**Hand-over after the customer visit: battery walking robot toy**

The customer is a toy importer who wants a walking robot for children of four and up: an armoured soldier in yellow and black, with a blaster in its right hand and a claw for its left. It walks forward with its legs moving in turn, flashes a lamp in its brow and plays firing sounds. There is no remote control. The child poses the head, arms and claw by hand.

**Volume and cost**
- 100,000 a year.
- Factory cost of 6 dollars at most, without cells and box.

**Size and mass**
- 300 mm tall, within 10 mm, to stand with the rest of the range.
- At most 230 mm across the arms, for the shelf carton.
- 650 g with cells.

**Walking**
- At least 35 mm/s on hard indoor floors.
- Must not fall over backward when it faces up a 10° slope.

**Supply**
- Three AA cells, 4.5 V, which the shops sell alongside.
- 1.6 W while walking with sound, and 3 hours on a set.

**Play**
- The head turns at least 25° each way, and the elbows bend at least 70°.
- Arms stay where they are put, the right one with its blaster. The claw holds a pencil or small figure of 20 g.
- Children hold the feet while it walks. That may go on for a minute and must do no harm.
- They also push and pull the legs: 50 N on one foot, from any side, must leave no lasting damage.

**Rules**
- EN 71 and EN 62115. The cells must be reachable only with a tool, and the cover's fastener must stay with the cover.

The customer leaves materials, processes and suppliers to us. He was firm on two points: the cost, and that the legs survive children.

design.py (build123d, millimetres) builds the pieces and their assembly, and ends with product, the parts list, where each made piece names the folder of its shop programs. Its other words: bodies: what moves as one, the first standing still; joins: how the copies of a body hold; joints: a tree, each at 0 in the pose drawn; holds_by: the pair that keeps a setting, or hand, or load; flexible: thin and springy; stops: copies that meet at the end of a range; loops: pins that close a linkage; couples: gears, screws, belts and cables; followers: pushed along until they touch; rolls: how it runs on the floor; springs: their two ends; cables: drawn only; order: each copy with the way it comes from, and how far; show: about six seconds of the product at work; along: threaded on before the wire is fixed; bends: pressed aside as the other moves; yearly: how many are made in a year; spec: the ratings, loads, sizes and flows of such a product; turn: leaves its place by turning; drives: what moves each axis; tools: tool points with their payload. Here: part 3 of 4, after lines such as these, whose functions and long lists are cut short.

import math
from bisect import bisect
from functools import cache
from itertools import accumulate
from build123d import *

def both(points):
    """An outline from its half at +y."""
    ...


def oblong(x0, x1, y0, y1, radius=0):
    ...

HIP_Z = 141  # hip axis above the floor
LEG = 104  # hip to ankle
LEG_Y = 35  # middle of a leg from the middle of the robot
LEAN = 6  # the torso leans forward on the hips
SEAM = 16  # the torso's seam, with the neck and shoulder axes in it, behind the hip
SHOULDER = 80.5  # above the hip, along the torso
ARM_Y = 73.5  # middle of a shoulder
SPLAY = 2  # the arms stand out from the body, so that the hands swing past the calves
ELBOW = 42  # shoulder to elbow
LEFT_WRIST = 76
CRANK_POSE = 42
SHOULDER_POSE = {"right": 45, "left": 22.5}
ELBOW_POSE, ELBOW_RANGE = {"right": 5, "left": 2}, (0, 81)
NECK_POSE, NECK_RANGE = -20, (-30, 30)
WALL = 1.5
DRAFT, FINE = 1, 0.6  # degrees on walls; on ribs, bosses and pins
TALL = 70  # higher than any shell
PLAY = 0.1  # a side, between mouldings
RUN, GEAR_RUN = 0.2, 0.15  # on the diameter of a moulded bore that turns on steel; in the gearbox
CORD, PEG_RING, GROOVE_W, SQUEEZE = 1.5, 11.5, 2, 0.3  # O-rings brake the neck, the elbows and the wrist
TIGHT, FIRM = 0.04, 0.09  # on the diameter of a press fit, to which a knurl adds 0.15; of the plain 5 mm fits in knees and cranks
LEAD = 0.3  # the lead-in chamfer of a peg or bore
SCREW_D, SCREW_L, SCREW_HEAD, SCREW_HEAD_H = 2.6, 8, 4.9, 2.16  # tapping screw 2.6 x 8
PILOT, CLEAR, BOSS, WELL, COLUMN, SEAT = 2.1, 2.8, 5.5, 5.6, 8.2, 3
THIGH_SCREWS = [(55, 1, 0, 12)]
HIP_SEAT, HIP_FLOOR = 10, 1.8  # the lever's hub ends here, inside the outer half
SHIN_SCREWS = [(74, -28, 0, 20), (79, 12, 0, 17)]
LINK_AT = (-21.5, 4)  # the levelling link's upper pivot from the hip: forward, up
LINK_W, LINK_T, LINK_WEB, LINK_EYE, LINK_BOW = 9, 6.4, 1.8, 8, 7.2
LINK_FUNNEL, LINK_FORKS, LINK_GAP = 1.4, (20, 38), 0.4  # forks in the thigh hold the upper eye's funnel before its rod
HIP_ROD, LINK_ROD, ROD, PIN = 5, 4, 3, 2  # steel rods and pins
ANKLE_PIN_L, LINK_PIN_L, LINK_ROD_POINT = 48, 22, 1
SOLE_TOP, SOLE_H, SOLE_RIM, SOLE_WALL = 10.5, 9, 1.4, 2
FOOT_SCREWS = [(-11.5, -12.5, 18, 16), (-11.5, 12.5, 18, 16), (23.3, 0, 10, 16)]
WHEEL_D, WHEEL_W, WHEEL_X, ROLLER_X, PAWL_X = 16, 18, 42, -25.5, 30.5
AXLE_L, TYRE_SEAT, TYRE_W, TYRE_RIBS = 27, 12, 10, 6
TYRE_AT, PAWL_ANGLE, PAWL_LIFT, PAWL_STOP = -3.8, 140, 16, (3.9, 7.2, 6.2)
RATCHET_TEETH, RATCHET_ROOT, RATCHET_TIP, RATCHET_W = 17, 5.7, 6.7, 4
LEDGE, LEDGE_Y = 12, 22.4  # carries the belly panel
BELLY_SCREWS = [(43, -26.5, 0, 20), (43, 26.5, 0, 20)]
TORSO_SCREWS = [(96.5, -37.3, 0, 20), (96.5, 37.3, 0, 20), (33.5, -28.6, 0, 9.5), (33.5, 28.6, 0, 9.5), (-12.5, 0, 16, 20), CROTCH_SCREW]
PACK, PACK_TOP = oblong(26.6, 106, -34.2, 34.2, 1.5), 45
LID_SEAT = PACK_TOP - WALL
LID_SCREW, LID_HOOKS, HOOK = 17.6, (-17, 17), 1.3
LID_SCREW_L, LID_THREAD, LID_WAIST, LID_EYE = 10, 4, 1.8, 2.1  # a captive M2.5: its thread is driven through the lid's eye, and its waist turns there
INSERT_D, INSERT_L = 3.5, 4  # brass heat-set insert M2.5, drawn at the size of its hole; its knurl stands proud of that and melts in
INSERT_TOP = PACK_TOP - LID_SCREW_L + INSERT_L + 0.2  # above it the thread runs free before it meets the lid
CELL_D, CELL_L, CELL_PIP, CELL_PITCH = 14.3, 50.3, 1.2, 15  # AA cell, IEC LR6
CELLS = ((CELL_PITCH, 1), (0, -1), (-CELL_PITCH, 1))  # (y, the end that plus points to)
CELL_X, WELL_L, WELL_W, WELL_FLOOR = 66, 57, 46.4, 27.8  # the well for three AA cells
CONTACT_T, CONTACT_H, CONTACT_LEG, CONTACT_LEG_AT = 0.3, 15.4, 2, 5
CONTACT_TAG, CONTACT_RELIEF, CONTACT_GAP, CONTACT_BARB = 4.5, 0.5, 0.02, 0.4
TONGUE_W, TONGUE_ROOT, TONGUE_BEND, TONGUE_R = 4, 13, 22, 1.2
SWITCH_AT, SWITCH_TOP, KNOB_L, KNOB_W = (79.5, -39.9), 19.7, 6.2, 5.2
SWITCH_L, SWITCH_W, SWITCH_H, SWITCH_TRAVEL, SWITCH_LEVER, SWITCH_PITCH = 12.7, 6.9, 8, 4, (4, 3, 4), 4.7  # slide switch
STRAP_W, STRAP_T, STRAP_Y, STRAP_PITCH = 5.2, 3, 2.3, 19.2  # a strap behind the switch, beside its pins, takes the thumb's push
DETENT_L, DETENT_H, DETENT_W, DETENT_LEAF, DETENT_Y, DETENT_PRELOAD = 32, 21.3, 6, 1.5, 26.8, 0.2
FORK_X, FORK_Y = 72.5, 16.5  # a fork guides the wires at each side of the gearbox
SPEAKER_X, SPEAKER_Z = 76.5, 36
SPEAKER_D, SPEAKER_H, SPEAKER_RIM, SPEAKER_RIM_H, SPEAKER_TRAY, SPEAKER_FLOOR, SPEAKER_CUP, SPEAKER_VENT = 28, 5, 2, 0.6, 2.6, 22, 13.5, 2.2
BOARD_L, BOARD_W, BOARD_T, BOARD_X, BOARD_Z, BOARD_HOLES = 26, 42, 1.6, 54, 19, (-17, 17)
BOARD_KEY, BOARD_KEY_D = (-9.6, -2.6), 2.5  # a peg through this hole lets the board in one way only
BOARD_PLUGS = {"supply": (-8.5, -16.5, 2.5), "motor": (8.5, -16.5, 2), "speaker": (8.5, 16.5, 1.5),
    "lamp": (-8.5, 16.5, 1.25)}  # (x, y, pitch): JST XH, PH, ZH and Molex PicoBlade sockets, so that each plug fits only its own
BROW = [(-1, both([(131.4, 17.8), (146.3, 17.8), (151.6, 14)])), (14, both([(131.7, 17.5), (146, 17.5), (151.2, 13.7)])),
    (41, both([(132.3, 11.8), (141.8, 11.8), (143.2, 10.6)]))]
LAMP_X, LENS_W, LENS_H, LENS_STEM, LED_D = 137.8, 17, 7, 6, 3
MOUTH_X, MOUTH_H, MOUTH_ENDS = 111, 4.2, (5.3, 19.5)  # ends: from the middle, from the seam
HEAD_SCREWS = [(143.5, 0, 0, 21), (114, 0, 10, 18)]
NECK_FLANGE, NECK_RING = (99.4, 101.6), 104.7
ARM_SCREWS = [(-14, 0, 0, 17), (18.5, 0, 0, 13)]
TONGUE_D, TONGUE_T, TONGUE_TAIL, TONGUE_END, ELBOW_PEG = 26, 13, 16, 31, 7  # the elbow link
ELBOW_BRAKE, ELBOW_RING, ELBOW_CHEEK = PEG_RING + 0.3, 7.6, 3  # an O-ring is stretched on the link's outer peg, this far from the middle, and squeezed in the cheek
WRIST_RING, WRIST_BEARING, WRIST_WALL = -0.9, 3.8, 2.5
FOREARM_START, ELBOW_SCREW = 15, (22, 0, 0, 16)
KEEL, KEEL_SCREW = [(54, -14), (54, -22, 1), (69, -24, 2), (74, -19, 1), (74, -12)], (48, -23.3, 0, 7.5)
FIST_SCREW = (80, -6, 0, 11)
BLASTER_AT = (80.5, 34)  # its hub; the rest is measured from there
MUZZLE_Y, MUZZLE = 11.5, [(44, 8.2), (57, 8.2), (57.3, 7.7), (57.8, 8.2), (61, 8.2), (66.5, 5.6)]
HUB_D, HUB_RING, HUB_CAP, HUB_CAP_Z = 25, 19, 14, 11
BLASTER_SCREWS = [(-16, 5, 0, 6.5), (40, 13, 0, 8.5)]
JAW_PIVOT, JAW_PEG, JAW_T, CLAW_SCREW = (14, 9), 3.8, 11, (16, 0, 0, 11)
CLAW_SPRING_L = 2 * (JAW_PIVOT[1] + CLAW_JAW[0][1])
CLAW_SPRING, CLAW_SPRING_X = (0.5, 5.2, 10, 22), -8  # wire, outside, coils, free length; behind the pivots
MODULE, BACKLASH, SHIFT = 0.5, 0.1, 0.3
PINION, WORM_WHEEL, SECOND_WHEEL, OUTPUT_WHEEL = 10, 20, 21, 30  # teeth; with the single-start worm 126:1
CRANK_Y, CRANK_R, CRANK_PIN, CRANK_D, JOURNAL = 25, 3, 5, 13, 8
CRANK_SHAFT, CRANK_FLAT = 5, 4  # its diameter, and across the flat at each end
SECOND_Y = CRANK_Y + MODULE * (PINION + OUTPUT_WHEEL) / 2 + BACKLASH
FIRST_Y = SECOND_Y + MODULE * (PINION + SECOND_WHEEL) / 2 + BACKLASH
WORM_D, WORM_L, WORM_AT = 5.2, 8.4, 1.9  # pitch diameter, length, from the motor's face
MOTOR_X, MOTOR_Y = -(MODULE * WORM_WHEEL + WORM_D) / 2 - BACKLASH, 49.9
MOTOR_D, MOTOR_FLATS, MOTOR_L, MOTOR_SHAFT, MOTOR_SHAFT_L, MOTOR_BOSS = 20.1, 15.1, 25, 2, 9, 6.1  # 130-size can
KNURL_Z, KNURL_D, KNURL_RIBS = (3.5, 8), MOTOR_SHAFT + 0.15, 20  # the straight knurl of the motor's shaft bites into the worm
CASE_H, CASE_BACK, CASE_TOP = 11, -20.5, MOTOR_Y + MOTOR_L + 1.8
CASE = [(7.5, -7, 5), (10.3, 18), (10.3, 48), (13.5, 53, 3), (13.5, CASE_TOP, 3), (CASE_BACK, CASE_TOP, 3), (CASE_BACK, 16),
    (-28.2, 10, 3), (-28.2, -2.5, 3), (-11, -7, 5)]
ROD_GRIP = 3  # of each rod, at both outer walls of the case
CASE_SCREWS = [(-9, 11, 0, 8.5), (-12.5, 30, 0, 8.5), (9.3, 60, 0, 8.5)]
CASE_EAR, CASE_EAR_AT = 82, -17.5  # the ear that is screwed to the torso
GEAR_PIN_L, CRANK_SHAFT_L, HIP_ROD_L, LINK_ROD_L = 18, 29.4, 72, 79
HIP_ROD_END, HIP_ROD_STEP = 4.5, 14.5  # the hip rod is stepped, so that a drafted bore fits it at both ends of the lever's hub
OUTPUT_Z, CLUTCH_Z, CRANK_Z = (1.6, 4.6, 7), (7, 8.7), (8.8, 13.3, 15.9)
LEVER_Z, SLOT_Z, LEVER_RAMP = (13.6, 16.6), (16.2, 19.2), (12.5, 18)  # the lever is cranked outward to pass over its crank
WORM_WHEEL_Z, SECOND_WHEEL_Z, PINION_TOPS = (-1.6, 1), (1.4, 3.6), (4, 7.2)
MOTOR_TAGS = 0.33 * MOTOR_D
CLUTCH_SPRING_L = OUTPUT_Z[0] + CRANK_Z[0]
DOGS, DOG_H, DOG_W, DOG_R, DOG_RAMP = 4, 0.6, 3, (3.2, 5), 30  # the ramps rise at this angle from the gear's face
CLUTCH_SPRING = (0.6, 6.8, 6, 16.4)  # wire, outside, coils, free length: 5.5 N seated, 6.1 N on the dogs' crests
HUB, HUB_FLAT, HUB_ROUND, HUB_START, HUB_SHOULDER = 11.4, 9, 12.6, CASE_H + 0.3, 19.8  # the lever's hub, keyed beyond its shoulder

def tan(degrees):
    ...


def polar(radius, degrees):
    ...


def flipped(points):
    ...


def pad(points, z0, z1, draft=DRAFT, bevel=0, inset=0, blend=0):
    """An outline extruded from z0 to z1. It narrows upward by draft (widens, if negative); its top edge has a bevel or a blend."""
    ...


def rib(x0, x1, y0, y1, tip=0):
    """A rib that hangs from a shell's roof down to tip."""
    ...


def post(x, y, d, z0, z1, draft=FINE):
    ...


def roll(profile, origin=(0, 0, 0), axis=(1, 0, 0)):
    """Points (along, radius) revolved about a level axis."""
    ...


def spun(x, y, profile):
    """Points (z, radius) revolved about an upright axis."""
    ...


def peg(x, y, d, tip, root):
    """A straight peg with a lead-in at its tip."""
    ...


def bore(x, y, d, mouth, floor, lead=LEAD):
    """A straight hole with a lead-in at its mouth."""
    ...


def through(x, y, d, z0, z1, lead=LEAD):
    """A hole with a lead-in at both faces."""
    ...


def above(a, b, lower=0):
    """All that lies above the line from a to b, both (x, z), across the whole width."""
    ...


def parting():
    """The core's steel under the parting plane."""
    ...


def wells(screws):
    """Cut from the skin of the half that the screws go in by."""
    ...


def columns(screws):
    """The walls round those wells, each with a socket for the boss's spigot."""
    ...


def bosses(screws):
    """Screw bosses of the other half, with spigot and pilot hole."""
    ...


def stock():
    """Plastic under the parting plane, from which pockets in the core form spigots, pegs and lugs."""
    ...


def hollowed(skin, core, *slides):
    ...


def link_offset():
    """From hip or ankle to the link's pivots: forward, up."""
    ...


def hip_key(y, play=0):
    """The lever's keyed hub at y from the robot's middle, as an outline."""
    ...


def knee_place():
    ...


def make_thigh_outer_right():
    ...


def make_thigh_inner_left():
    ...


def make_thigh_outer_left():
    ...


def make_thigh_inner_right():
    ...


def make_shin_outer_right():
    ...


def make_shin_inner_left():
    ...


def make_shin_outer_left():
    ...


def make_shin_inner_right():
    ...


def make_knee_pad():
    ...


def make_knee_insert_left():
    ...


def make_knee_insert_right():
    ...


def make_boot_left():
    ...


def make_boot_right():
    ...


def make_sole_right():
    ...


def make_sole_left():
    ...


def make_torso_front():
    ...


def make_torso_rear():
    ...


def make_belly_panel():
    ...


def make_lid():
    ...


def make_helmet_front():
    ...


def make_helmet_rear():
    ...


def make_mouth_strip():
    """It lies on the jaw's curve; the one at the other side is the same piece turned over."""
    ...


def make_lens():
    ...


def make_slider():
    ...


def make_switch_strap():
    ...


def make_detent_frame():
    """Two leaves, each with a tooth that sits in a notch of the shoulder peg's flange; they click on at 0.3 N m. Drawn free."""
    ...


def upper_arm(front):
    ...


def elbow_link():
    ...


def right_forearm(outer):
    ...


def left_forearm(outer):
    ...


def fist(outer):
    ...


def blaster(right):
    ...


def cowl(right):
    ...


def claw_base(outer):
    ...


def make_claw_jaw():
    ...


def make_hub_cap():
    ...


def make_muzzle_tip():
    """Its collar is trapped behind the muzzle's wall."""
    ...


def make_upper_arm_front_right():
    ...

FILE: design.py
@cache
def make_upper_arm_rear_left():
    return hollowed(*upper_arm(False))


def make_upper_arm_front_left():
    return mirror(make_upper_arm_front_right(), Plane.XZ)


def make_upper_arm_rear_right():
    return mirror(make_upper_arm_rear_left(), Plane.XY)


def make_elbow_link():
    return hollowed(*elbow_link())


def make_forearm_outer_right():
    return hollowed(*right_forearm(True))


def make_forearm_inner_right():
    return mirror(hollowed(*right_forearm(False)), Plane.XY)


def make_forearm_outer_left():
    return mirror(hollowed(*left_forearm(True)), Plane.XY)


def make_forearm_inner_left():
    return hollowed(*left_forearm(False))


def make_fist_outer():
    return hollowed(*fist(True))


def make_fist_inner():
    return mirror(hollowed(*fist(False)), Plane.XY)


def make_blaster_right():
    return hollowed(*blaster(True))


def make_blaster_left():
    return mirror(hollowed(*blaster(False)), Plane.XY)


def make_cowl_right():
    return hollowed(*cowl(True))


def make_cowl_left():
    return mirror(hollowed(*cowl(False)), Plane.XY)


def make_claw_base_outer():
    return mirror(hollowed(*claw_base(True)), Plane.XY)


def make_claw_base_inner():
    return hollowed(*claw_base(False))


# ======== Gearbox, linkage and wheels, all

@cache
def gearbox(right):
    gear_bosses = [(FIRST_Y, 4.2), (SECOND_Y, 7.4 if right else 4.2)]
    rods, bearing = [(0, 0, HIP_ROD), (*LINK_AT, LINK_ROD)], CRANK_Z[1] - 0.3
    cradle = [(MOTOR_Y - 1.35, MOTOR_BOSS / 2 + 2), *((MOTOR_Y + at, MOTOR_D / 2 + 1.2) for at in (3.4, 17))]
    with BuildPart() as skin:
        add([pad(CASE, -1, CASE_H, bevel=0.5), pad(oblong(CASE_EAR_AT, CASE_EAR_AT + WALL + 0.2, CASE_TOP - 1, CASE_EAR + 4), -1, 5, FINE), stock()])
        add(post(0, CRANK_Y, JOURNAL + 2 * WALL, CASE_H - 1, bearing))
        add([bore(0, CRANK_Y, JOURNAL + GEAR_RUN, bearing, 5), *(bore(x, y, d - TIGHT, CASE_H, CASE_H - ROD_GRIP - 1) for x, y, d in rods)], mode=Mode.SUBTRACT)
        if not right:
            add(wells(CASE_SCREWS), mode=Mode.SUBTRACT)
    with BuildPart() as core:
        add([parting(), pad(CASE, -1, CASE_H - WALL, inset=WALL)])
        add([post(x, y, d + 2 * WALL, 0, TALL, -FINE) for x, y, d in rods], mode=Mode.SUBTRACT)
        add([spun(x, y, [(-1, d / 2 + 0.25), (CASE_H - ROD_GRIP - 0.5, d / 2 + 0.15), (CASE_H - ROD_GRIP, d / 2 - 0.1)]) for x, y, d in rods])
        add([post(0, y, PIN + 2, z, TALL, -FINE) - post(0, y, PIN + 1.6 * PLAY, z - 1, GEAR_PIN_L / 2 + 0.3) - post(0, y, PIN + 1.2, z - 0.1, z + 0.7, 45)
            for y, z in gear_bosses], mode=Mode.SUBTRACT)
        add([rib(CASE_BACK, MOTOR_X + reach, y, y + 1.2) for y, reach in cradle],
             mode=Mode.SUBTRACT)  # the motor's cradle; the rib at its face stops short of the worm wheel
        add(bosses(CASE_SCREWS) if right else columns(CASE_SCREWS), mode=Mode.SUBTRACT)
        add(roll([(1, MOTOR_D / 2 + PLAY / 2), (MOTOR_L - 2, MOTOR_D / 2 + PLAY / 2)], (MOTOR_X, MOTOR_Y, 0), (0, 1, 0))
            - above((0, MOTOR_FLATS / 2 + PLAY / 2), (1, MOTOR_FLATS / 2 + PLAY / 2)))
        add(roll([(-3, MOTOR_BOSS / 2 + PLAY / 2), (1, MOTOR_BOSS / 2 + PLAY / 2)], (MOTOR_X, MOTOR_Y, 0), (0, 1, 0)))
        add([pad(oblong(MOTOR_X - 7.6, MOTOR_X + 7.6, CASE_TOP - 3, CASE_TOP + 2), -1, 3.4),
             roll([(-3, CLEAR / 2), (3, CLEAR / 2)], (CASE_EAR_AT, CASE_EAR, 0))])  # for the motor's terminals; for the ear's screw
    return skin.part, core.part


def make_gearbox_right():
    return hollowed(*gearbox(True))


def make_gearbox_left():
    return mirror(hollowed(*gearbox(False)), Plane.XY)

def teeth(count, shift, z, backlash=BACKLASH):
    """The face of a spur gear at height z: 20 degree involute flanks, a tooth on +x."""
    pitch = MODULE * count / 2
    base, tip, root = pitch * math.cos(math.radians(20)), pitch + MODULE * (1 + shift), pitch - MODULE * (1.25 - shift)
    thick = MODULE * (math.pi / 2 + 2 * shift * tan(20)) - backlash / 2

    def half(r):
        pressure = math.acos(base / max(r, base))
        return math.degrees(thick / 2 / pitch + tan(20) - math.radians(20) - math.tan(pressure) + pressure)

    low = max(base, root)
    flank = [low, (low + tip) / 2, tip]
    edges = []
    for k in range(count):
        def spot(r, way, k=k):
            return Vector(*polar(r, 360 * k / count + way * half(r)), z)

        edges += [Edge.make_line(spot(root, -1), spot(low, -1))] if low > root else []
        edges += [Edge.make_three_point_arc(*(spot(r, -1) for r in flank)), Edge.make_line(spot(tip, -1), spot(tip, 1)),
            Edge.make_three_point_arc(*(spot(r, 1) for r in flank[::-1]))]
        edges += [Edge.make_line(spot(low, 1), spot(root, 1))] if low > root else []
        edges.append(Edge.make_line(spot(root, 1), spot(root, -1, k + 1)))
    return Face(Wire(edges))


def compound_gear(wheel, wheel_z, pinion_top):
    with BuildPart() as gear:
        extrude(wheel, wheel_z[1] - wheel_z[0], dir=(0, 0, 1))
        extrude(teeth(PINION, SHIFT, wheel_z[1]), pinion_top - wheel_z[1], dir=(0, 0, 1))
        with BuildSketch(Plane.XY.offset(wheel_z[0])):
            Circle(PIN / 2 + 1)
        extrude(amount=-4 - wheel_z[0])
        add(through(0, 0, PIN + GEAR_RUN, -4, pinion_top), mode=Mode.SUBTRACT)
    return gear.part


def make_worm_wheel():
    return compound_gear(teeth(WORM_WHEEL, 0, WORM_WHEEL_Z[0], 3 * BACKLASH), WORM_WHEEL_Z, PINION_TOPS[0])  # thinner teeth clear the worm's lead


def make_second_gear():
    return compound_gear(Rot(0, 0, 90) * teeth(SECOND_WHEEL, 0, SECOND_WHEEL_Z[0]), SECOND_WHEEL_Z, PINION_TOPS[1])


def clutch_dogs(play):
    face, (inner, outer) = OUTPUT_Z[2], DOG_R
    ramps = [(way * (DOG_W / 2 + play - deep / tan(DOG_RAMP)), face - deep) for way, deep in ((1, -0.1), (1, DOG_H + play), (-1, DOG_H + play), (-1, -0.1))]
    ring = post(0, 0, 2 * (outer + 2 * play), 0, face + 1, 0) - post(0, 0, 2 * (inner - 2 * play), 0, face + 1, 0)
    dog = Solid.extrude(Face(Wire.make_polygon([(0, y, z) for y, z in ramps])), (outer + 1, 0, 0)) & ring
    return [Rot(0, 0, 360 * k / DOGS) * dog for k in range(DOGS)]


def flat_bore(mouth, floor):
    """A tight bore for an end of the crank shaft, whose flat faces +y."""
    flat = CRANK_FLAT - (CRANK_SHAFT + FIRM) / 2
    land = Solid.extrude(Face(Wire.make_polygon([(-5, y, z) for y, z in ((flat + 2, mouth + LEAD - 2), (flat, mouth + LEAD), (flat, floor), (flat + 2, floor))])), (10, 0, 0))
    return bore(0, 0, CRANK_SHAFT - FIRM, mouth, floor) - land


def make_output_gear():
    """Its long sleeve keeps it from cocking as it slides."""
    end, back, face = OUTPUT_Z
    with BuildPart() as gear:
        extrude(teeth(OUTPUT_WHEEL, 0, back), face - back, dir=(0, 0, 1))
        with BuildSketch(Plane.XY.offset(back)):
            Circle(CLUTCH_SPRING[1] / 2 + 0.4)
        extrude(amount=end - back)
        add([through(0, 0, CRANK_SHAFT + GEAR_RUN, end, face, 0.2), *clutch_dogs(0.04)], mode=Mode.SUBTRACT)
    return gear.part


def make_clutch_hub():
    """It is pressed up to the step at the end of the shaft's flat."""
    with BuildPart() as hub:
        with BuildSketch(Plane.XY.offset(CLUTCH_Z[0])):
            Circle(DOG_R[1] + 0.4)
        extrude(amount=CLUTCH_Z[1] - CLUTCH_Z[0])
        add(clutch_dogs(0))
        add(flat_bore(*CLUTCH_Z), mode=Mode.SUBTRACT)
    return hub.part


def worm_bore(end):
    return bore(0, 0, MOTOR_SHAFT - TIGHT, WORM_AT, end)


def make_worm():
    """Single start, right-handed; on +x a groove lies level with the worm wheel's axis."""
    lead, root, tip = math.pi * MODULE, WORM_D / 2 - 1.25 * MODULE, WORM_D / 2 + MODULE + 0.1
    level = MOTOR_Y - FIRST_Y
    start = level - lead * math.ceil((level - WORM_AT) / lead + 1)
    gap = [(r, lead / 4 + (r - WORM_D / 2) * tan(20)) for r in (root, tip)]
    profile = Face(Wire.make_polygon([(r, 0, way * half) for way, order in ((-1, gap), (1, gap[::-1])) for r, half in order]))
    groove = Solid.sweep(profile, Edge.make_helix(lead, lead, WORM_D / 2), is_frenet=True)
    with BuildPart() as worm:
        add(post(0, 0, WORM_D + 2 * MODULE, WORM_AT, WORM_AT + WORM_L, 0))
        for turn in range(math.ceil(WORM_L / lead) + 3):
            add(Pos(0, 0, start + turn * lead) * groove, mode=Mode.SUBTRACT)
        add(worm_bore(WORM_AT + WORM_L + 1), mode=Mode.SUBTRACT)
    return worm.part


def make_crank():
    """Its bore's flat lies a quarter turn from its pin, so two like cranks, back to back on the shaft, stand 180 degrees apart."""
    inner, face, outer = CRANK_Z
    with BuildPart() as crank:
        with BuildSketch(Plane.XY.offset(face)):
            Circle(CRANK_D / 2)
        extrude(amount=outer - face, taper=DRAFT)
        add([peg(0, 0, JOURNAL, inner, face), peg(CRANK_R, 0, CRANK_PIN, SLOT_Z[1], outer)])
        add([flat_bore(inner, CRANK_SHAFT_L / 2), post(CRANK_R, 0, 1.6, outer + 0.5, SLOT_Z[1] + 1, -FINE)], mode=Mode.SUBTRACT)
    return crank.part


def make_leg_lever():
    (low, high), root, tip, reach = LEVER_Z, HUB_ROUND / 2 + 0.7, CRANK_PIN / 2 + 2.6, CRANK_Y + CRANK_R
    step, floor = HIP_ROD_STEP + 0.2, HIP_ROD_L / 2 + 0.3
    with BuildPart() as lever:
        with BuildSketch(Plane.XY.offset(low)):
            Circle(root)
            Polygon(*both([(0, root - 0.1), (reach, tip - 0.1)])[::-1], align=None)
            with Locations((reach, 0)):
                Circle(tip)
            with Locations((CRANK_Y, 0)):
                SlotCenterToCenter(2 * CRANK_R + 0.6, CRANK_PIN + 2 * PLAY, mode=Mode.SUBTRACT)
        extrude(amount=SLOT_Z[1] - low)
        with BuildSketch(Plane.XZ):
            run = (-root - 1, *LEVER_RAMP, reach + tip + 1)
            Polygon(*zip(run, (low, low, SLOT_Z[0], SLOT_Z[0])), *zip(run[::-1], (SLOT_Z[1], SLOT_Z[1], high, high)), align=None)
        extrude(amount=root + 1, both=True, mode=Mode.INTERSECT)
        add([post(0, 0, HUB_ROUND, HUB_START, low, 0), post(0, 0, HUB_ROUND + 0.08, high, HUB_SHOULDER),
             pad(hip_key(HUB_SHOULDER), HUB_SHOULDER, LEG_Y + HIP_SEAT, FINE, bevel=0.8)])
        add([bore(0, 0, HIP_ROD + GEAR_RUN, HUB_START, step, 0.5), post(0, 0, HIP_ROD_END + GEAR_RUN + 2 * (floor - step + 1) * tan(FINE), step - 1, floor),
             post(0, 0, PILOT - 0.1, floor + WALL, LEG_Y + HIP_SEAT + 1, -FINE)], mode=Mode.SUBTRACT)
    return lever.part


def make_link():
    """Bowed forward to pass inside the knee."""
    spine = [(0, 0, LINK_W), (15, LINK_BOW, LINK_W), (LEG - 28, LINK_BOW, LINK_W), (LEG, 0, LINK_EYE)]
    bar = [(x, y + way * (wide / 2 - 0.2 * (y == 0)), 10 * (y > 0)) for way in (-1, 1) for x, y, wide in spine[::-way]]
    eyes = [post(x, 0, wide, 0, LINK_T / 2) for x, y, wide in spine if y == 0]
    with BuildPart() as link:
        add(pad(bar, 0, LINK_T / 2, FINE))
        add(pad(bar, LINK_WEB / 2, LINK_T, -DRAFT, inset=1.6), mode=Mode.SUBTRACT)
        add(eyes)
        mirror(about=Plane.XY)
        add([through(0, 0, LINK_ROD + RUN, -LINK_T / 2, LINK_T / 2, LINK_FUNNEL), through(LEG, 0, ROD + RUN, -LINK_T / 2, LINK_T / 2, 0.5)], mode=Mode.SUBTRACT)
    return link.part


def tyre_ribs(z0, z1):
    """They key the tyre to its seat."""
    return [post(*polar(TYRE_SEAT / 2 - 0.3, 360 * k / TYRE_RIBS), 1.6, z0, z1) for k in range(TYRE_RIBS)]


def make_ratchet_wheel():
    step = 360 / RATCHET_TEETH
    with BuildPart() as wheel:
        with BuildSketch(Plane.XY.offset(-WHEEL_W / 2)):
            Polygon(*(polar(r, PAWL_ANGLE + step * k) for k in range(RATCHET_TEETH) for r in (RATCHET_TIP, RATCHET_ROOT)), align=None)
        extrude(amount=RATCHET_W, dir=(0, 0, 1))
        add([post(0, 0, WHEEL_D - 2, RATCHET_W - WHEEL_W / 2, TYRE_AT, 0), post(0, 0, TYRE_SEAT + 0.1, TYRE_AT, WHEEL_W / 2, 0.5),
             *tyre_ribs(TYRE_AT, TYRE_AT + TYRE_W)])
        add([post(0, 0, TYRE_SEAT - 3, TYRE_AT, WHEEL_W, -FINE) - post(0, 0, PIN + 3, 0 - WHEEL_W / 2, WHEEL_W + 1),
             Rot(180, 0, 0) * (post(0, 0, TYRE_SEAT - 3, WHEEL_W / 2 - RATCHET_W + 0.4, WHEEL_W, -FINE) - post(0, 0, PIN + 2.8, 0, WHEEL_W + 1))],
             mode=Mode.SUBTRACT)
        add(axle_bore(RATCHET_W - WHEEL_W / 2), mode=Mode.SUBTRACT)
    return wheel.part


def axle_bore(level):
    """It is narrowest at the mould's parting."""
    return [Pos(0, 0, level) * Rot(turn, 0, 0) * post(0, 0, PIN + RUN, 0, WHEEL_W, -0.5) for turn in (0, 180)]


def make_tyre():
    """Drawn as moulded: it is stretched 4% on its seat."""
    with BuildPart() as tyre:
        with BuildSketch():
            Circle(WHEEL_D / 2)
            Circle(TYRE_SEAT / 2 - 0.25, mode=Mode.SUBTRACT)
        extrude(amount=TYRE_W)
        fillet(tyre.edges().filter_by(GeomType.CIRCLE).group_by(SortBy.RADIUS)[-1], 0.8)
        add(tyre_ribs(-0.1, TYRE_W + 0.1), mode=Mode.SUBTRACT)
    return tyre.part


def make_roller():
    with BuildPart() as roller:
        add(post(0, 0, WHEEL_D, 0, WHEEL_W / 2))
        add(post(0, 0, WHEEL_D - 2 * WALL - 0.3, WALL / 2, WHEEL_W, -FINE) - post(0, 0, PIN + 3, 0, WHEEL_W + 1), mode=Mode.SUBTRACT)
        mirror(about=Plane.XY)
        add(axle_bore(0), mode=Mode.SUBTRACT)
    return roller.part


def make_pawl():
    """It lies on the ratchet by its weight, and the steep side of a tooth pushes it toward its pivot."""
    reach = WHEEL_X - PAWL_X
    tip, back = ((reach + x, y) for x, y in (polar(RATCHET_ROOT + 0.15, PAWL_ANGLE + 1), polar(RATCHET_TIP + 1.2, PAWL_ANGLE + 1)))
    with BuildPart() as pawl:
        with BuildSketch(Plane.XY.offset(0.3 - WHEEL_W / 2)):
            Polygon((0.6, -1.2), (reach - 7.6, 1.7), tip, back, (reach - 7.4, 4.9), (-0.6, 1.8), align=None)
        extrude(amount=RATCHET_W - 1.2, dir=(0, 0, 1))
        add([Pos(0, 0, 0.3 - WHEEL_W / 2) * post(0, 0, PIN + 2.8, 0, WHEEL_W - 0.1)])
        add(post(0, 0, PIN + 0.55, -WHEEL_W / 2, WHEEL_W / 2 + 0.3, 0.5), mode=Mode.SUBTRACT)
    return pawl.part


def rod(d, length, point=None):
    with BuildPart() as pin:
        Cylinder(d / 2, length)
        chamfer(pin.edges().filter_by(GeomType.CIRCLE), point or 0.1 * d)
    return pin.part


def make_crank_shaft():
    """Both flats face the same way; the step at the end of one is the clutch hub's shoulder."""
    with BuildPart() as shaft:
        add(rod(CRANK_SHAFT, CRANK_SHAFT_L))
        with Locations(*((0, CRANK_FLAT, way * (CLUTCH_Z[0] + CRANK_SHAFT_L / 2)) for way in (1, -1))):
            Box(2 * CRANK_SHAFT, CRANK_SHAFT, CRANK_SHAFT_L, mode=Mode.SUBTRACT)
    return shaft.part


def hip_rod_profile():
    """Points (radius, z) from one end of its axis to the other."""
    end, edge = HIP_ROD_L / 2, 0.1 * HIP_ROD
    half = [(HIP_ROD / 2, HIP_ROD_STEP), (HIP_ROD_END / 2, HIP_ROD_STEP + edge), (HIP_ROD_END / 2, end - edge), (HIP_ROD_END / 2 - edge, end), (0, end)]
    return [*flipped(half)[::-1], *half]


def make_hip_rod():
    return turned(hip_rod_profile())


def make_link_rod():
    return rod(LINK_ROD, LINK_ROD_L, LINK_ROD_POINT)


def make_ankle_pin():
    return rod(ROD, ANKLE_PIN_L)


def make_link_pin():
    return rod(ROD, LINK_PIN_L)


def make_gear_pin():
    return rod(PIN, GEAR_PIN_L)


def make_axle():
    return rod(PIN, AXLE_L)


def coil(spring, length):
    with BuildPart() as tube:
        with BuildSketch():
            Circle(spring[1] / 2)
            Circle(spring[1] / 2 - spring[0], mode=Mode.SUBTRACT)
        extrude(amount=length)
    return tube.part


def make_clutch_spring():
    return coil(CLUTCH_SPRING, CLUTCH_SPRING_L)


def make_claw_spring():
    return coil(CLAW_SPRING, CLAW_SPRING_L)


# ======== Electrics and bought parts

def tongue_length():
    """The straight part of a contact's tongue, which reaches the cell."""
    bend = math.radians(TONGUE_BEND)
    return ((WELL_L - CELL_L) / 2 - CONTACT_GAP - CONTACT_T - TONGUE_R * (1 - math.cos(bend))) / math.sin(bend)


def barb(wide):
    """On the inner edge of a leg: it catches under the well's floor."""
    return [(wide - CONTACT_LEG, -CONTACT_TAG), (wide - CONTACT_LEG - CONTACT_BARB, -WALL - PLAY - 0.5), (wide - CONTACT_LEG - CONTACT_BARB, -WALL - PLAY)]


def contact(cells):
    """A bar with a sprung tongue for each cell, and two legs that go through the well's floor and take the wire."""
    wide = CONTACT_LEG_AT + (cells - 1) * CELL_PITCH / 2 + CONTACT_LEG / 2
    middle = TONGUE_R + CONTACT_T / 2
    with BuildPart() as strip:
        with BuildSketch():
            with Locations((0, (CONTACT_H - CONTACT_TAG) / 2)):
                Rectangle(2 * wide, CONTACT_H + CONTACT_TAG)
            with Locations((0, (TONGUE_ROOT + CONTACT_RELIEF - CONTACT_TAG) / 2)):
                Rectangle(2 * (wide - CONTACT_LEG), TONGUE_ROOT + CONTACT_RELIEF + CONTACT_TAG, mode=Mode.SUBTRACT)
            for way in (1, -1):
                Polygon(*[(way * x, y) for x, y in [*barb(wide), (wide - 1, -WALL - PLAY), (wide - 1, -CONTACT_TAG)]][::-way], align=None)
        extrude(amount=CONTACT_T)
        for k in range(cells):
            with BuildSketch(Plane.YZ.offset((k - (cells - 1) / 2) * CELL_PITCH)):
                with BuildLine():
                    root = Line((TONGUE_ROOT + 1, CONTACT_T / 2), (TONGUE_ROOT, CONTACT_T / 2))
                    arc = JernArc(root @ 1, root % 1, middle, -TONGUE_BEND)
                    Line(arc @ 1, arc @ 1 + (arc % 1) * tongue_length())
                trace(line_width=CONTACT_T)
            extrude(amount=TONGUE_W / 2, both=True)
    return strip.part


def make_single_contact():
    return contact(1)


def make_double_contact():
    return contact(2)


def make_board():
    with BuildPart() as board:
        with BuildSketch():
            Rectangle(BOARD_L, BOARD_W)
            with Locations(*((0, y) for y in BOARD_HOLES)):
                Circle(CLEAR / 2, mode=Mode.SUBTRACT)
            with Locations(BOARD_KEY):
                Circle(BOARD_KEY_D / 2, mode=Mode.SUBTRACT)
        extrude(amount=BOARD_T)
    return board.part


def turned(profile):
    """Points (radius, z) revolved about z."""
    with BuildPart() as part:
        with BuildSketch(Plane.XZ):
            Polygon(*profile, align=None)
        revolve(axis=Axis.Z)
    return part.part


def pan_screw(d, length, head, high, point, waist=()):
    with BuildPart() as screw:
        add(turned([(0, -length), (point[0] / 2, -length), (d / 2, point[1] - length), *(waist or [(d / 2, 0)]), (head / 2, 0),
            (head / 2, 0.55 * high), (head / 3, high), (0, high)]))
        with BuildSketch(Plane.XY.offset(high)):  # cross recess
            Rectangle(head / 2, 0.6)
            Rectangle(0.6, head / 2)
        extrude(amount=-0.6 * high, mode=Mode.SUBTRACT)
    return screw.part


def make_screw():
    return pan_screw(SCREW_D, SCREW_L, SCREW_HEAD, SCREW_HEAD_H, (0.5, 2.1))


def make_lid_screw():
    end = LID_THREAD - LID_SCREW_L
    return pan_screw(2.5, LID_SCREW_L, 5, 2.1, (1.9, 0.3), [(1.25, end), (LID_WAIST / 2, end), (LID_WAIST / 2, 0)])


def make_lid_insert():
    return turned([(1.25, 0), (1.25, -INSERT_L), (INSERT_D / 2, -INSERT_L), (INSERT_D / 2, 0)])


def make_peg_ring():
    with BuildPart() as ring:
        Torus((PEG_RING + CORD) / 2, CORD / 2)
    return ring.part


def make_cell():
    r = CELL_D / 2
    return turned([(0, 0), (r - 0.4, 0), (r, 0.5), (r, CELL_L - CELL_PIP - 0.5), (r - 0.4, CELL_L - CELL_PIP),
        (2.55, CELL_L - CELL_PIP), (2.55, CELL_L), (0, CELL_L)])


def make_led():
    with BuildPart() as led:
        add(turned([(0, 0), (1.9, 0), (1.9, 1), (LED_D / 2, 1), (LED_D / 2, 5.16), (0, 5.16)]))
        fillet(led.edges().group_by(Axis.Z)[-1], 1.4)
        with Locations((-1.25, 0, -2), (1.25, 0, -2)):
            Box(0.5, 0.5, 4)
    return led.part


def make_speaker_basket():
    a, b, g = SPEAKER_D / 2 - SPEAKER_RIM - 0.8, SPEAKER_FLOOR / 2, -SPEAKER_RIM_H
    with BuildPart() as basket:
        add(turned([(0, -SPEAKER_TRAY), (b, -SPEAKER_TRAY), (a, g), (SPEAKER_D / 2, g), (SPEAKER_D / 2, g - 0.5),
            (a + 0.5, g - 0.5), (b + 0.4, -SPEAKER_TRAY - 0.5), (0, -SPEAKER_TRAY - 0.5)]))
        with PolarLocations((SPEAKER_CUP + SPEAKER_FLOOR) / 4, 6):
            Cylinder(SPEAKER_VENT / 2, 100, mode=Mode.SUBTRACT)
        with Locations((0, 0, -SPEAKER_H)):  # the magnet in its cup
            Cylinder(SPEAKER_CUP / 2, SPEAKER_H - SPEAKER_TRAY, align=(Align.CENTER, Align.CENTER, Align.MIN))
        fillet(basket.edges().group_by(Axis.Z)[0], 0.5)
    return basket.part


def make_speaker_cone():
    a, g, c = SPEAKER_D / 2 - SPEAKER_RIM, -SPEAKER_RIM_H, SPEAKER_CUP * 0.36
    bead, low = 0.07 * SPEAKER_D, -SPEAKER_TRAY + 0.6
    with BuildPart() as cone:
        with BuildSketch(Plane.XZ):
            with BuildLine():
                for up in (0, 0.25):
                    Line((a - 0.02, g + up), (a - 0.8, g + up))
                    ThreePointArc((a - 0.8, g + up), (a - 0.8 - bead / 2, g + up + 0.1 * bead), (a - 0.8 - bead, g + up))
                    Line((a - 0.8 - bead, g + up), (c, low + up))
                    ThreePointArc((c, low + up), (c / 2, low + up + 0.19 * c), (0, low + up + 0.25 * c))
                Line((a - 0.02, g), (a - 0.02, g + 0.25))
                Line((0, low + 0.25 * c), (0, low + 0.25 * c + 0.25))
            make_face()
        revolve(axis=Axis.Z)
    return cone.part


def make_speaker_gasket():
    return turned([(SPEAKER_D / 2 - SPEAKER_RIM, -SPEAKER_RIM_H), (SPEAKER_D / 2, -SPEAKER_RIM_H), (SPEAKER_D / 2, 0), (SPEAKER_D / 2 - SPEAKER_RIM, 0)])


def speaker_pad(pole):
    return SPEAKER_CUP * (0.2 * pole - 0.1), -(SPEAKER_FLOOR + SPEAKER_CUP) / 4, -SPEAKER_TRAY - 1.3


def make_speaker_terminals():
    with BuildPart() as terminals:
        with Locations((0, speaker_pad(0)[1], -SPEAKER_TRAY - 0.8)):
            Box(SPEAKER_CUP * 0.38, (SPEAKER_FLOOR - SPEAKER_CUP) / 2 - 0.6, 0.6)
        with Locations(speaker_pad(0), speaker_pad(1)):
            Cylinder(SPEAKER_CUP * 0.08, 0.2, align=(Align.CENTER, Align.CENTER, Align.MIN))
    return terminals.part


def make_motor():
    top = Align.CENTER, Align.CENTER, Align.MAX
    with BuildPart() as motor:
        for less, z, length in ((0, 0, MOTOR_L - 5), (1, 5 - MOTOR_L, 5)):  # can and end cap
            with BuildSketch(Plane.XY.offset(z)):
                Circle((MOTOR_D - less) / 2)
                Rectangle(MOTOR_D, MOTOR_FLATS - less, mode=Mode.INTERSECT)
            extrude(amount=-length)
        fillet(motor.faces().sort_by(Axis.Z)[-1].edges(), 0.9)
        with Locations((0, 0, 1.6)):
            Cylinder(MOTOR_BOSS / 2, MOTOR_L + 3.1, align=top)
            Hole(MOTOR_SHAFT / 2 + 0.02, 4.2)
        with Locations((-MOTOR_TAGS, 0, -MOTOR_L), (MOTOR_TAGS, 0, -MOTOR_L)):
            Box(0.4, 2, 3, align=top)
    return motor.part


def make_motor_shaft():
    root = 2 * MOTOR_SHAFT - KNURL_D
    with BuildPart() as shaft:
        add(turned([(0, -2.5), (MOTOR_SHAFT / 2, -2.5), (MOTOR_SHAFT / 2, MOTOR_SHAFT_L - 0.2), (MOTOR_SHAFT / 2 - 0.2, MOTOR_SHAFT_L), (0, MOTOR_SHAFT_L)]))
        with BuildSketch(Plane.XY.offset(KNURL_Z[0])):
            Polygon(*(polar((root if k % 2 else KNURL_D) / 2, 180 * k / KNURL_RIBS) for k in range(2 * KNURL_RIBS)), align=None)
        extrude(amount=KNURL_Z[1] - KNURL_Z[0])
    return shaft.part


def make_switch():
    with BuildPart() as switch:
        with Locations((0, 0, SWITCH_H / 2)):  # base
            Box(SWITCH_L - 0.4, SWITCH_W - 0.4, SWITCH_H)
        with Locations((0, 0, SWITCH_H / 2 + 0.4)):  # steel frame
            Box(SWITCH_L, SWITCH_W, SWITCH_H - 0.8)
        with Locations((0, 0, SWITCH_H)):
            Box(SWITCH_LEVER[0] + SWITCH_TRAVEL + 0.2, SWITCH_LEVER[1] + 0.2, 2, mode=Mode.SUBTRACT)
        with Locations((0, 0, -1.2)), GridLocations(SWITCH_PITCH, 0, 3, 1):
            Box(1.2, 0.4, 4)
    return switch.part


def make_switch_lever():
    with BuildPart() as lever:
        with Locations((-SWITCH_TRAVEL / 2, 0, SWITCH_H - 0.95)):
            Box(SWITCH_LEVER[0], SWITCH_LEVER[1], SWITCH_LEVER[2] + 0.95, align=(Align.CENTER, Align.CENTER, Align.MIN))
    return lever.part



def swing(crank):
    """How far forward a leg stands at that angle of its crank."""
    along, across = polar(CRANK_R, crank)
    return math.degrees(math.atan2(across, CRANK_Y - along))


OVER = Rot(180, 0, 0)
STANCE = HIP_Z - LEG + polar(LEG, swing(CRANK_POSE + 180))[0]  # the hips sink a little as the legs swing apart
TORSO = Pos(0, 0, STANCE) * Rot(0, LEAN, 0)
FRONT = TORSO * Location(Plane((-SEAM, 0, 0), x_dir=(0, 0, 1), z_dir=(1, 0, 0)))
REAR = FRONT * OVER
DRIVE = TORSO * Location(Plane.XZ)
HEAD = FRONT * Rot(NECK_POSE, 0, 0)
SHAFT = DRIVE * Pos(0, CRANK_Y, 0) * Rot(0, 0, 270 - CRANK_POSE)
MOTOR = DRIVE * Pos(MOTOR_X, MOTOR_Y, 0) * Rot(90, 0, 0)
SWITCH = REAR * Pos(*SWITCH_AT, SWITCH_TOP - SWITCH_H)
STRAP = SWITCH * Pos(0, STRAP_Y, 0) * Rot(0, 180, 0)
BOARD = REAR * Pos(BOARD_X, 0, BOARD_Z) * Rot(0, 180, 0)
SPEAKER = FRONT * Pos(SPEAKER_X, 0, SPEAKER_Z) * Rot(0, 0, 90)
LED = HEAD * Pos(LAMP_X, 0, BROW[-1][0] - 6.4)


def spot(place, x=0, y=0, z=0):
    return [round(v, 3) for v in (place * Pos(x, y, z)).position]


def way(place, x=0, y=0, z=0):
    return [round(v, 5) for v in (place * Pos(x, y, z)).position - place.position]


def limb(origin, forward):
    """x runs down a limb that is swung forward by so many degrees."""
    return Location(Plane(origin, x_dir=(polar(1, forward)[1], 0, -polar(1, forward)[0]), z_dir=(0, -1, 0)))


SIDES = {"right": -1, "left": 1}
CRANKS = {"right": CRANK_POSE, "left": CRANK_POSE + 180}
OUTWARD = {"right": Pos(), "left": OVER}
LEGS = {s: limb((0, y * LEG_Y, STANCE), swing(CRANKS[s])) for s, y in SIDES.items()}
LINKS = {s: Pos(link_offset()[0], 0, link_offset()[1]) * LEGS[s] for s in SIDES}
FEET = {s: Pos(spot(LEGS[s], LEG)) * Pos(0, 0, SOLE_TOP + LEG - HIP_Z) for s in SIDES}
KNEES = {s: LEGS[s] * knee_place() for s in SIDES}
ARMS = {s: limb(spot(FRONT, SHOULDER, -SIDES[s] * ARM_Y), pose - LEAN) for s, pose in SHOULDER_POSE.items()}
UPPER = {s: ARMS[s] * Rot(-90, 0, 0) for s in SIDES}
FOREARMS = {s: ARMS[s] * Rot(0, SIDES[s] * SPLAY, 0) * Pos(ELBOW, 0, 0) * Rot(0, 0, pose) for s, pose in ELBOW_POSE.items()}
BLASTER = FOREARMS["right"] * Pos(*BLASTER_AT)
CLAW = FOREARMS["left"] * Pos(LEFT_WRIST, 0, 0)
JAWS = [CLAW * turn * Pos(*JAW_PIVOT) for turn in (Pos(), OVER)]
RINGS = [HEAD * Pos(NECK_RING, 0) * Rot(0, 90, 0), CLAW * Pos(WRIST_RING, 0) * Rot(0, 90, 0), *(FOREARMS[s] * OUTWARD[s] * Pos(0, 0, ELBOW_RING) for s in SIDES)]


def axle(side, x):
    return FEET[side] * Pos(x, 0, WHEEL_D / 2 - SOLE_TOP) * Location(Plane.XZ)


def seated(place, screws):
    """The screws of a half whose wells open along that place's z."""
    return [place * Pos(x, y, SEAT - low) for x, y, low, _ in screws]


def in_well(end, y):
    return REAR * Location(Plane((CELL_X + end * (WELL_L / 2 - CONTACT_GAP), end * y, WELL_FLOOR), x_dir=(0, -end, 0), z_dir=(-end, 0, 0)))


SCREWS = {
    "gearbox": seated(DRIVE * OVER, flipped(CASE_SCREWS)),
    **{f"{s} foot": seated(FEET[s] * OVER, FOOT_SCREWS) for s in SIDES},
    "right thigh": seated(LEGS["right"], THIGH_SCREWS), "left thigh": seated(LEGS["left"] * OVER, flipped(THIGH_SCREWS)),
    "right shin": seated(LEGS["right"] * OVER, flipped(SHIN_SCREWS)), "left shin": seated(LEGS["left"], SHIN_SCREWS),
    **{f"{s} hip": [LEGS[s] * OUTWARD[s] * Pos(0, 0, HIP_SEAT + HIP_FLOOR)] for s in SIDES},
    "blaster": seated(BLASTER * OVER, flipped(BLASTER_SCREWS)),
    "fist": seated(FOREARMS["right"] * OVER, flipped([FIST_SCREW])),
    "claw": seated(CLAW, [CLAW_SCREW]),
    "right forearm": seated(FOREARMS["right"] * OVER, [ELBOW_SCREW]), "left forearm": seated(FOREARMS["left"], [ELBOW_SCREW, KEEL_SCREW]),
    **{f"{s} arm": seated(UPPER[s] * OVER, ARM_SCREWS) for s in SIDES},
    "head": seated(HEAD * OVER, HEAD_SCREWS),
    "belly": [FRONT * Pos(x, y, LEDGE - WALL) * OVER for x, y, *_ in BELLY_SCREWS],
    "strap": [STRAP * Pos(way * STRAP_PITCH / 2, 0, STRAP_T) for way in (1, -1)],
    "board": [BOARD * Pos(0, y, BOARD_T) for y in BOARD_HOLES],
    "ear": [FRONT * Pos(CASE_EAR, 0, CASE_EAR_AT + SEAM + WALL + 0.2)],
    "torso": seated(REAR, TORSO_SCREWS),
}

if __name__ == "__main__":
    screw, cell, knee, insert_left, insert_right = make_screw(), make_cell(), make_knee_pad(), make_knee_insert_left(), make_knee_insert_right()
    link, lever, crank, tongue, jaw, cap, strip = make_link(), make_leg_lever(), make_crank(), make_elbow_link(), make_claw_jaw(), make_hub_cap(), make_mouth_strip()
    wheel, tyre, roller, pawl, wheel_axle, detent = make_ratchet_wheel(), make_tyre(), make_roller(), make_pawl(), make_axle(), make_detent_frame()
    single, double, gear_pin, ankle_pin, link_pin = make_single_contact(), make_double_contact(), make_gear_pin(), make_ankle_pin(), make_link_pin()
    peg_ring = make_peg_ring()
    assembly = Compound(children=[
        REAR * make_torso_rear(),  # Torso rear-1
        FRONT * make_torso_front(),  # Torso front-1
        FRONT * Pos(0, 0, LEDGE) * make_belly_panel(),  # Belly panel-1
        REAR * Pos(0, 0, LID_SEAT) * make_lid(),  # Lid-1
        REAR * Pos(LID_SCREW, 0, PACK_TOP) * make_lid_screw(),  # Lid screw-1
        REAR * Pos(LID_SCREW, 0, INSERT_TOP) * make_lid_insert(),  # Lid insert-1
        *[REAR * Pos(CELL_X - end * CELL_L / 2, y, WELL_FLOOR + CELL_D / 2 + PLAY) * Rot(0, 90 * end, 0) * cell for y, end in CELLS],  # Cell
        *[in_well(end, CELL_PITCH) * single for end in (1, -1)],  # Single contact
        *[in_well(end, -CELL_PITCH / 2) * double for end in (1, -1)],  # Double contact
        SWITCH * make_switch(),  # Switch-1
        SWITCH * make_switch_lever(),  # Switch lever-1
        SWITCH * Pos(-SWITCH_TRAVEL / 2, 0, SWITCH_H + PLAY) * make_slider(),  # Slider-1
        STRAP * make_switch_strap(),  # Switch strap-1
        BOARD * make_board(),  # Board-1
        SPEAKER * make_speaker_basket(),  # Speaker basket-1
        SPEAKER * make_speaker_cone(),  # Speaker cone-1
        SPEAKER * make_speaker_gasket(),  # Speaker gasket-1
        SPEAKER * make_speaker_terminals(),  # Speaker terminals-1
        *[FRONT * Pos(SHOULDER, -y * (DETENT_Y + DETENT_W / 2), 0) * Rot(90, 0, 0) * detent for y in SIDES.values()],  # Detent frame
        HEAD * make_helmet_front(),  # Helmet front-1
        HEAD * OVER * make_helmet_rear(),  # Helmet rear-1
        HEAD * Pos(LAMP_X, 0, BROW[-1][0] - 1) * make_lens(),  # Lens-1
        LED * make_led(),  # LED-1
        *[HEAD * Pos(MOUTH_X, 0, 0) * Rot(0, 0, turn) * Location(Plane.YZ) * strip for turn in (0, 180)],  # Mouth strip
        DRIVE * make_gearbox_right(),  # Gearbox right-1
        DRIVE * make_gearbox_left(),  # Gearbox left-1
        MOTOR * make_motor(),  # Motor-1
        MOTOR * make_motor_shaft(),  # Motor shaft-1
        MOTOR * make_worm(),  # Worm-1
        *[DRIVE * Pos(0, y, 0) * gear_pin for y in (FIRST_Y, SECOND_Y)],  # Gear pin
        DRIVE * Pos(0, FIRST_Y, 0) * make_worm_wheel(),  # Worm wheel-1
        DRIVE * Pos(0, SECOND_Y, 0) * make_second_gear(),  # Second gear-1
        SHAFT * Rot(0, 0, 90) * make_output_gear(),  # Output gear-1
        SHAFT * make_clutch_hub(),  # Clutch hub-1
        SHAFT * Pos(0, 0, -CRANK_Z[0]) * make_clutch_spring(),  # Clutch spring-1
        SHAFT * make_crank_shaft(),  # Crank shaft-1
        *[DRIVE * Pos(0, CRANK_Y, 0) * Rot(0, 0, 270 - CRANKS[s]) * OUTWARD[s] * crank for s in SIDES],  # Crank
        *[DRIVE * Rot(0, 0, 90 + swing(CRANKS[s])) * OUTWARD[s] * lever for s in SIDES],  # Leg lever
        DRIVE * make_hip_rod(),  # Hip rod-1
        DRIVE * Pos(*LINK_AT) * make_link_rod(),  # Link rod-1
        *[LINKS[s] * link for s in SIDES],  # Link
        LEGS["right"] * make_thigh_outer_right(),  # Thigh outer right-1
        LEGS["right"] * make_thigh_inner_right(),  # Thigh inner right-1
        LEGS["left"] * make_thigh_outer_left(),  # Thigh outer left-1
        LEGS["left"] * make_thigh_inner_left(),  # Thigh inner left-1
        LEGS["right"] * make_shin_outer_right(),  # Shin outer right-1
        LEGS["right"] * make_shin_inner_right(),  # Shin inner right-1
        LEGS["left"] * make_shin_outer_left(),  # Shin outer left-1
        LEGS["left"] * make_shin_inner_left(),  # Shin inner left-1
        *[KNEES[s] * knee for s in SIDES],  # Knee pad
        *[KNEES[s] * Pos(0, 0, WALL) * insert_left for s in SIDES],  # Knee insert left
        *[KNEES[s] * Pos(0, 0, WALL) * insert_right for s in SIDES],  # Knee insert right
        *[LEGS[s] * Pos(LEG, 0, 0) * ankle_pin for s in SIDES],  # Ankle pin
        *[LINKS[s] * Pos(LEG, 0, 0) * OUTWARD[s] * link_pin for s in SIDES],  # Link pin
        FEET["right"] * make_boot_right(),  # Boot right-1

        FEET["left"] * make_boot_left(),  # Boot left-1
        FEET["right"] * OVER * make_sole_right(),  # Sole right-1
        FEET["left"] * OVER * make_sole_left(),  # Sole left-1
        *[axle(s, x) * wheel_axle for s in SIDES for x in (WHEEL_X, ROLLER_X, PAWL_X)],  # Axle
        *[axle(s, WHEEL_X) * wheel for s in SIDES],  # Ratchet wheel
        *[axle(s, WHEEL_X) * Pos(0, 0, TYRE_AT) * tyre for s in SIDES],  # Tyre
        *[axle(s, ROLLER_X) * roller for s in SIDES],  # Roller
        *[axle(s, PAWL_X) * pawl for s in SIDES],  # Pawl
        UPPER["right"] * make_upper_arm_front_right(),  # Upper arm front right-1
        UPPER["right"] * make_upper_arm_rear_right(),  # Upper arm rear right-1
        UPPER["left"] * make_upper_arm_front_left(),  # Upper arm front left-1
        UPPER["left"] * OVER * make_upper_arm_rear_left(),  # Upper arm rear left-1
        *[FOREARMS[s] * OUTWARD[s] * Pos(0, 0, -TONGUE_T / 2) * tongue for s in SIDES],  # Elbow link
        FOREARMS["right"] * make_forearm_outer_right(),  # Forearm outer right-1
        FOREARMS["right"] * make_forearm_inner_right(),  # Forearm inner right-1
        FOREARMS["left"] * make_forearm_outer_left(),  # Forearm outer left-1
        FOREARMS["left"] * make_forearm_inner_left(),  # Forearm inner left-1
        FOREARMS["right"] * make_fist_outer(),  # Fist outer-1
        FOREARMS["right"] * make_fist_inner(),  # Fist inner-1
        BLASTER * make_blaster_right(),  # Blaster right-1
        BLASTER * make_blaster_left(),  # Blaster left-1
        BLASTER * make_cowl_right(),  # Cowl right-1
        BLASTER * make_cowl_left(),  # Cowl left-1
        *[BLASTER * turn * Pos(0, 0, HUB_CAP_Z) * cap for turn in (Pos(), OVER)],  # Hub cap
        BLASTER * Pos(MUZZLE[-1][0] + PLAY / 2, MUZZLE_Y, 0) * make_muzzle_tip(),  # Muzzle tip-1
        CLAW * make_claw_base_outer(),  # Claw base outer-1
        CLAW * make_claw_base_inner(),  # Claw base inner-1
        *[place * jaw for place in JAWS],  # Claw jaw
        CLAW * Pos(JAW_PIVOT[0] + CLAW_SPRING_X, -CLAW_SPRING_L / 2, 0) * Rot(-90, 0, 0) * make_claw_spring(),  # Claw spring-1
        *[place * peg_ring for place in RINGS],  # Peg ring
        *[place * screw for places in SCREWS.values() for place in places],  # Screw
    ])

YELLOW, BLACK, WHITE = "#fbcf14 plastic", "#141416 plastic", "white plastic"
LATERAL, UP = [0, -1, 0], [0, 0, 1]  # a positive turn about the first swings a hanging limb forward
FORWARD, BACKWARD, TORSO_UP = way(FRONT, z=1), way(FRONT, z=-1), way(FRONT, x=1)
FROM_RIGHT, FROM_LEFT = [0, -1, 0], [0, 1, 0]
FROM_OUTSIDE, FROM_INSIDE = {"right": FROM_RIGHT, "left": FROM_LEFT}, {"right": FROM_LEFT, "left": FROM_RIGHT}
NUMBER = {"right": 1, "left": 2}
MOTOR_NAME, SPEAKER_NAME, SWITCH_NAME = "small brushed DC motor 130, 6 V, 12500 rpm, knurled shaft", "small loudspeaker 28 x 5, 8 ohm, 0.5 W", "slide switch SPDT, 12.7 x 6.9, 4 mm travel, lever 4"
BLASTER_RIGHT, BLASTER_LEFT, CLAW_INSIDE = way(BLASTER, z=1), way(BLASTER, z=-1), way(CLAW, z=1)
CYCLE, STRIDE = 360 * WORM_WHEEL * SECOND_WHEEL * OUTPUT_WHEEL / PINION**2, 4 * LEG * CRANK_R / CRANK_Y  # degrees of the motor and travel for two steps
SCREW_NAMES = {name: [f"Screw-{first + k + 1}" for k in range(len(places))] for (name, places),
    first in zip(SCREWS.items(), accumulate(map(len, SCREWS.values()), initial=0))}


def made(material, finish, *names, **more):
    return {name: {"folder": name.lower().replace(" ", "_"), "material": material, "finish": finish, **more} for name in names}


def put(copies, coming=None, travel=30):
    return {"put": [copies] if isinstance(copies, str) else copies, **({"from": coming, "travel": travel} if coming else {})}


def screwed(name, travel=50):
    return put(SCREW_NAMES[name], way(SCREWS[name][0], z=1), travel)


def hinge(name, on, moves, place, axis=LATERAL, limits=None, pose=0, **more):
    return {"name": name, "type": "hinge", "on": on, "moves": moves, "at": spot(place), "axis": axis,
        **({"range": [round(v - pose, 2) for v in limits]} if limits else {}), **more}


def wire(colour, *points):
    """A 28 AWG wire through (body, place, point, direction)."""
    return {"d": 0.9, "finish": f"{colour} plastic", "through": [[link, spot(place, *at), way(place, *along)] for link, place, at, along in points]}


def leg_steps(s):
    n, outer, inner = NUMBER[s], FROM_OUTSIDE[s], FROM_INSIDE[s]
    axles = [f"Axle-{3 * n - 2 + k}" for k in range(3)]
    return [
        {"group": f"{s} wheel", "steps": [put(f"Ratchet wheel-{n}"), put(f"Tyre-{n}", FROM_RIGHT, 16), put(axles[0], FROM_RIGHT, 24)]},
        {"group": f"{s} roller", "steps": [put(f"Roller-{n}"), put(axles[1], FROM_RIGHT, 24)]},
        {"group": f"{s} pawl", "steps": [put(f"Pawl-{n}"), put(axles[2], FROM_RIGHT, 24)]},
        {"group": f"{s} knee", "steps": [put(f"Knee pad-{n}"), put([f"Knee insert left-{n}", f"Knee insert right-{n}"], way(KNEES[s], z=1), 16)]},
        {"group": f"{s} boot", "steps": [put(f"Boot {s}-1"), put(f"Link-{n}", UP, 15), put(f"Link pin-{n}", inner, 45)]},
        {"group": f"{s} leg", "steps": [
            put(f"Sole {s}-1"), put([f"@{s} wheel"], UP), put([f"@{s} roller"], UP),
                {**put([f"@{s} pawl"], UP), "turn": {"at": spot(axle(s, PAWL_X)), "axis": LATERAL, "angle": 20}},
            put([f"@{s} boot"], UP), screwed(f"{s} foot"), put(f"Ankle pin-{n}", outer, 55),
            put(f"Thigh inner {s}-1", inner), put(f"Thigh outer {s}-1", outer), screwed(f"{s} thigh"),
            put(f"Shin outer {s}-1", outer), put(f"Shin inner {s}-1", inner), screwed(f"{s} shin"), put([f"@{s} knee"], way(KNEES[s], z=1))]}]


def arm_steps(s, hand):
    n, outer, inner = NUMBER[s], way(FOREARMS[s] * OUTWARD[s], z=1), way(FOREARMS[s] * OUTWARD[s], z=-1)
    return {"group": f"{s} arm", "steps": [
        put(f"Elbow link-{n}"), put(f"Peg ring-{n + 2}", outer, 8), put(f"Upper arm front {s}-1", way(UPPER[s], z=1), 40),
            put(f"Upper arm rear {s}-1", way(UPPER[s], z=-1), 40), screwed(f"{s} arm"),
        put(f"Forearm outer {s}-1", outer), put([hand], inner), put(f"Forearm inner {s}-1", inner), screwed(f"{s} forearm"),
            put(f"Detent frame-{n}", FROM_INSIDE[s], 10)]}


def board_pad(plug, pole):
    x, y, pitch = BOARD_PLUGS[plug]
    return x, y + (pole - 0.5) * pitch, BOARD_T


def to_board(plug, pole, dx=1, dy=0):
    """The last points of a wire that comes along (dx, dy) and goes down into its plug."""
    x, y, z = board_pad(plug, pole)
    return ("torso", BOARD, (x - 4.5 * dx + (3 * pole - 1.5) * dy, y - 4.5 * dy, z + 10.5), (dx, dy, 0)), ("torso",
        BOARD, (x, y, z + 6), (0, 0, -1)), ("torso", BOARD, (x, y, z), (0, 0, -1))


def in_fork(side, pole, z):
    return "torso", REAR, (FORK_X, side * FORK_Y + 1.4 * pole - 0.7, z), (-1, 0, 0)


def contact_tag(end):
    return CELL_X + end * (WELL_L / 2 - 0.2), end * (CELL_PITCH - CONTACT_LEG_AT), WELL_FLOOR - CONTACT_TAG


def switch_pin(k):
    return SWITCH_PITCH * k, 0, -3.2


# The speaker's lead is 145 long, so that it is plugged in with the chest held 70 off the back; its slack folds into the chest, beside the gearbox
SPEAKER_LOOP = [((90, -11, 26), (0, -1, -0.1)), ((86, -25, 25), (-1, -0.5, 0)), ((72, -28, 26), (-1, 0, 0)), ((61, -23, 22), (-0.3, 1, -0.8)),
    ((66, -17, 17), (1, 0.1, -0.1)), ((80, -17, 15), (1, -0.1, -0.5)), ((84, -18, 6), (-0.3, 0.1, -1))]


product = {
    "name": "Walking toy robot with blaster, claw, light and sound",
    "yearly": 100000,
    "pieces": {
        **made("ABS", YELLOW, "Torso rear", "Torso front", "Lid", "Mouth strip", "Shin outer right", "Shin inner right",
            "Shin outer left", "Shin inner left", "Knee insert left", "Knee insert right",
               "Sole right", "Sole left", "Elbow link", "Forearm outer right", "Forearm inner right", "Forearm outer left",
                   "Forearm inner left", "Blaster right", "Blaster left"),
        **made("ABS", BLACK, "Belly panel", "Helmet front", "Helmet rear", "Thigh outer right", "Thigh inner right",
            "Thigh outer left", "Thigh inner left", "Knee pad", "Boot right", "Boot left",
               "Upper arm front right", "Upper arm rear right", "Upper arm front left", "Upper arm rear left",
                   "Fist outer", "Fist inner", "Cowl right", "Cowl left", "Hub cap", "Muzzle tip",
               "Claw base outer", "Claw base inner", "Claw jaw", "Gearbox right", "Gearbox left", "Link", "Switch strap"),
        **made("ABS", "#ffc81e plastic", "Lens"),  # a translucent grade of ABS
        **made("ABS", "#e0301e plastic", "Slider"),
        **made("acetal (POM)", WHITE, "Worm", "Worm wheel", "Second gear", "Output gear", "Clutch hub", "Crank", "Leg lever", "Ratchet wheel", "Roller", "Pawl"),
        **made("acetal (POM)", WHITE, "Detent frame", flexible=True),
        **made("TPE", "black rubber", "Tyre"),
        **made("bolt steel 23MnB4", "nickel", "Crank shaft", "Hip rod", "Link rod"),
        **made("cold-heading steel C10C", "nickel", "Ankle pin", "Link pin", "Gear pin", "Axle"),
        **made("spring steel", "steel", "Clutch spring", "Claw spring"),
        **made("spring steel", "nickel", "Single contact", "Double contact", flexible=True),
        **made("FR4", "green", "Board"),
        "Screw": {"bought": "TAPPING 2.6x8"},
        "Lid screw": {"bought": f"captive pan head screw M2.5 x {LID_SCREW_L}, waisted shank, thread {LID_THREAD} long", "material": "steel", "finish": "nickel", "grams": 0.53,
            "threads": [{"male": True, "d": 2.5, "pitch": 0.45, "from": [0, 0, LID_THREAD - LID_SCREW_L], "to": [0, 0, -LID_SCREW_L]}]},
        "Lid insert": {"bought": f"INSERT M2.5x{INSERT_L}"},
        "Peg ring": {"bought": f"ORING {PEG_RING}x{CORD}"},
        "Cell": {"bought": "CELL AA", "grams": 23},  # alkaline
        "LED": {"bought": "LED 3"},
        "Motor": {"bought": MOTOR_NAME, "material": "steel", "finish": "zinc steel", "grams": 16.6},
        "Motor shaft": {"bought": MOTOR_NAME, "material": "steel", "finish": "steel", "grams": 0.27},
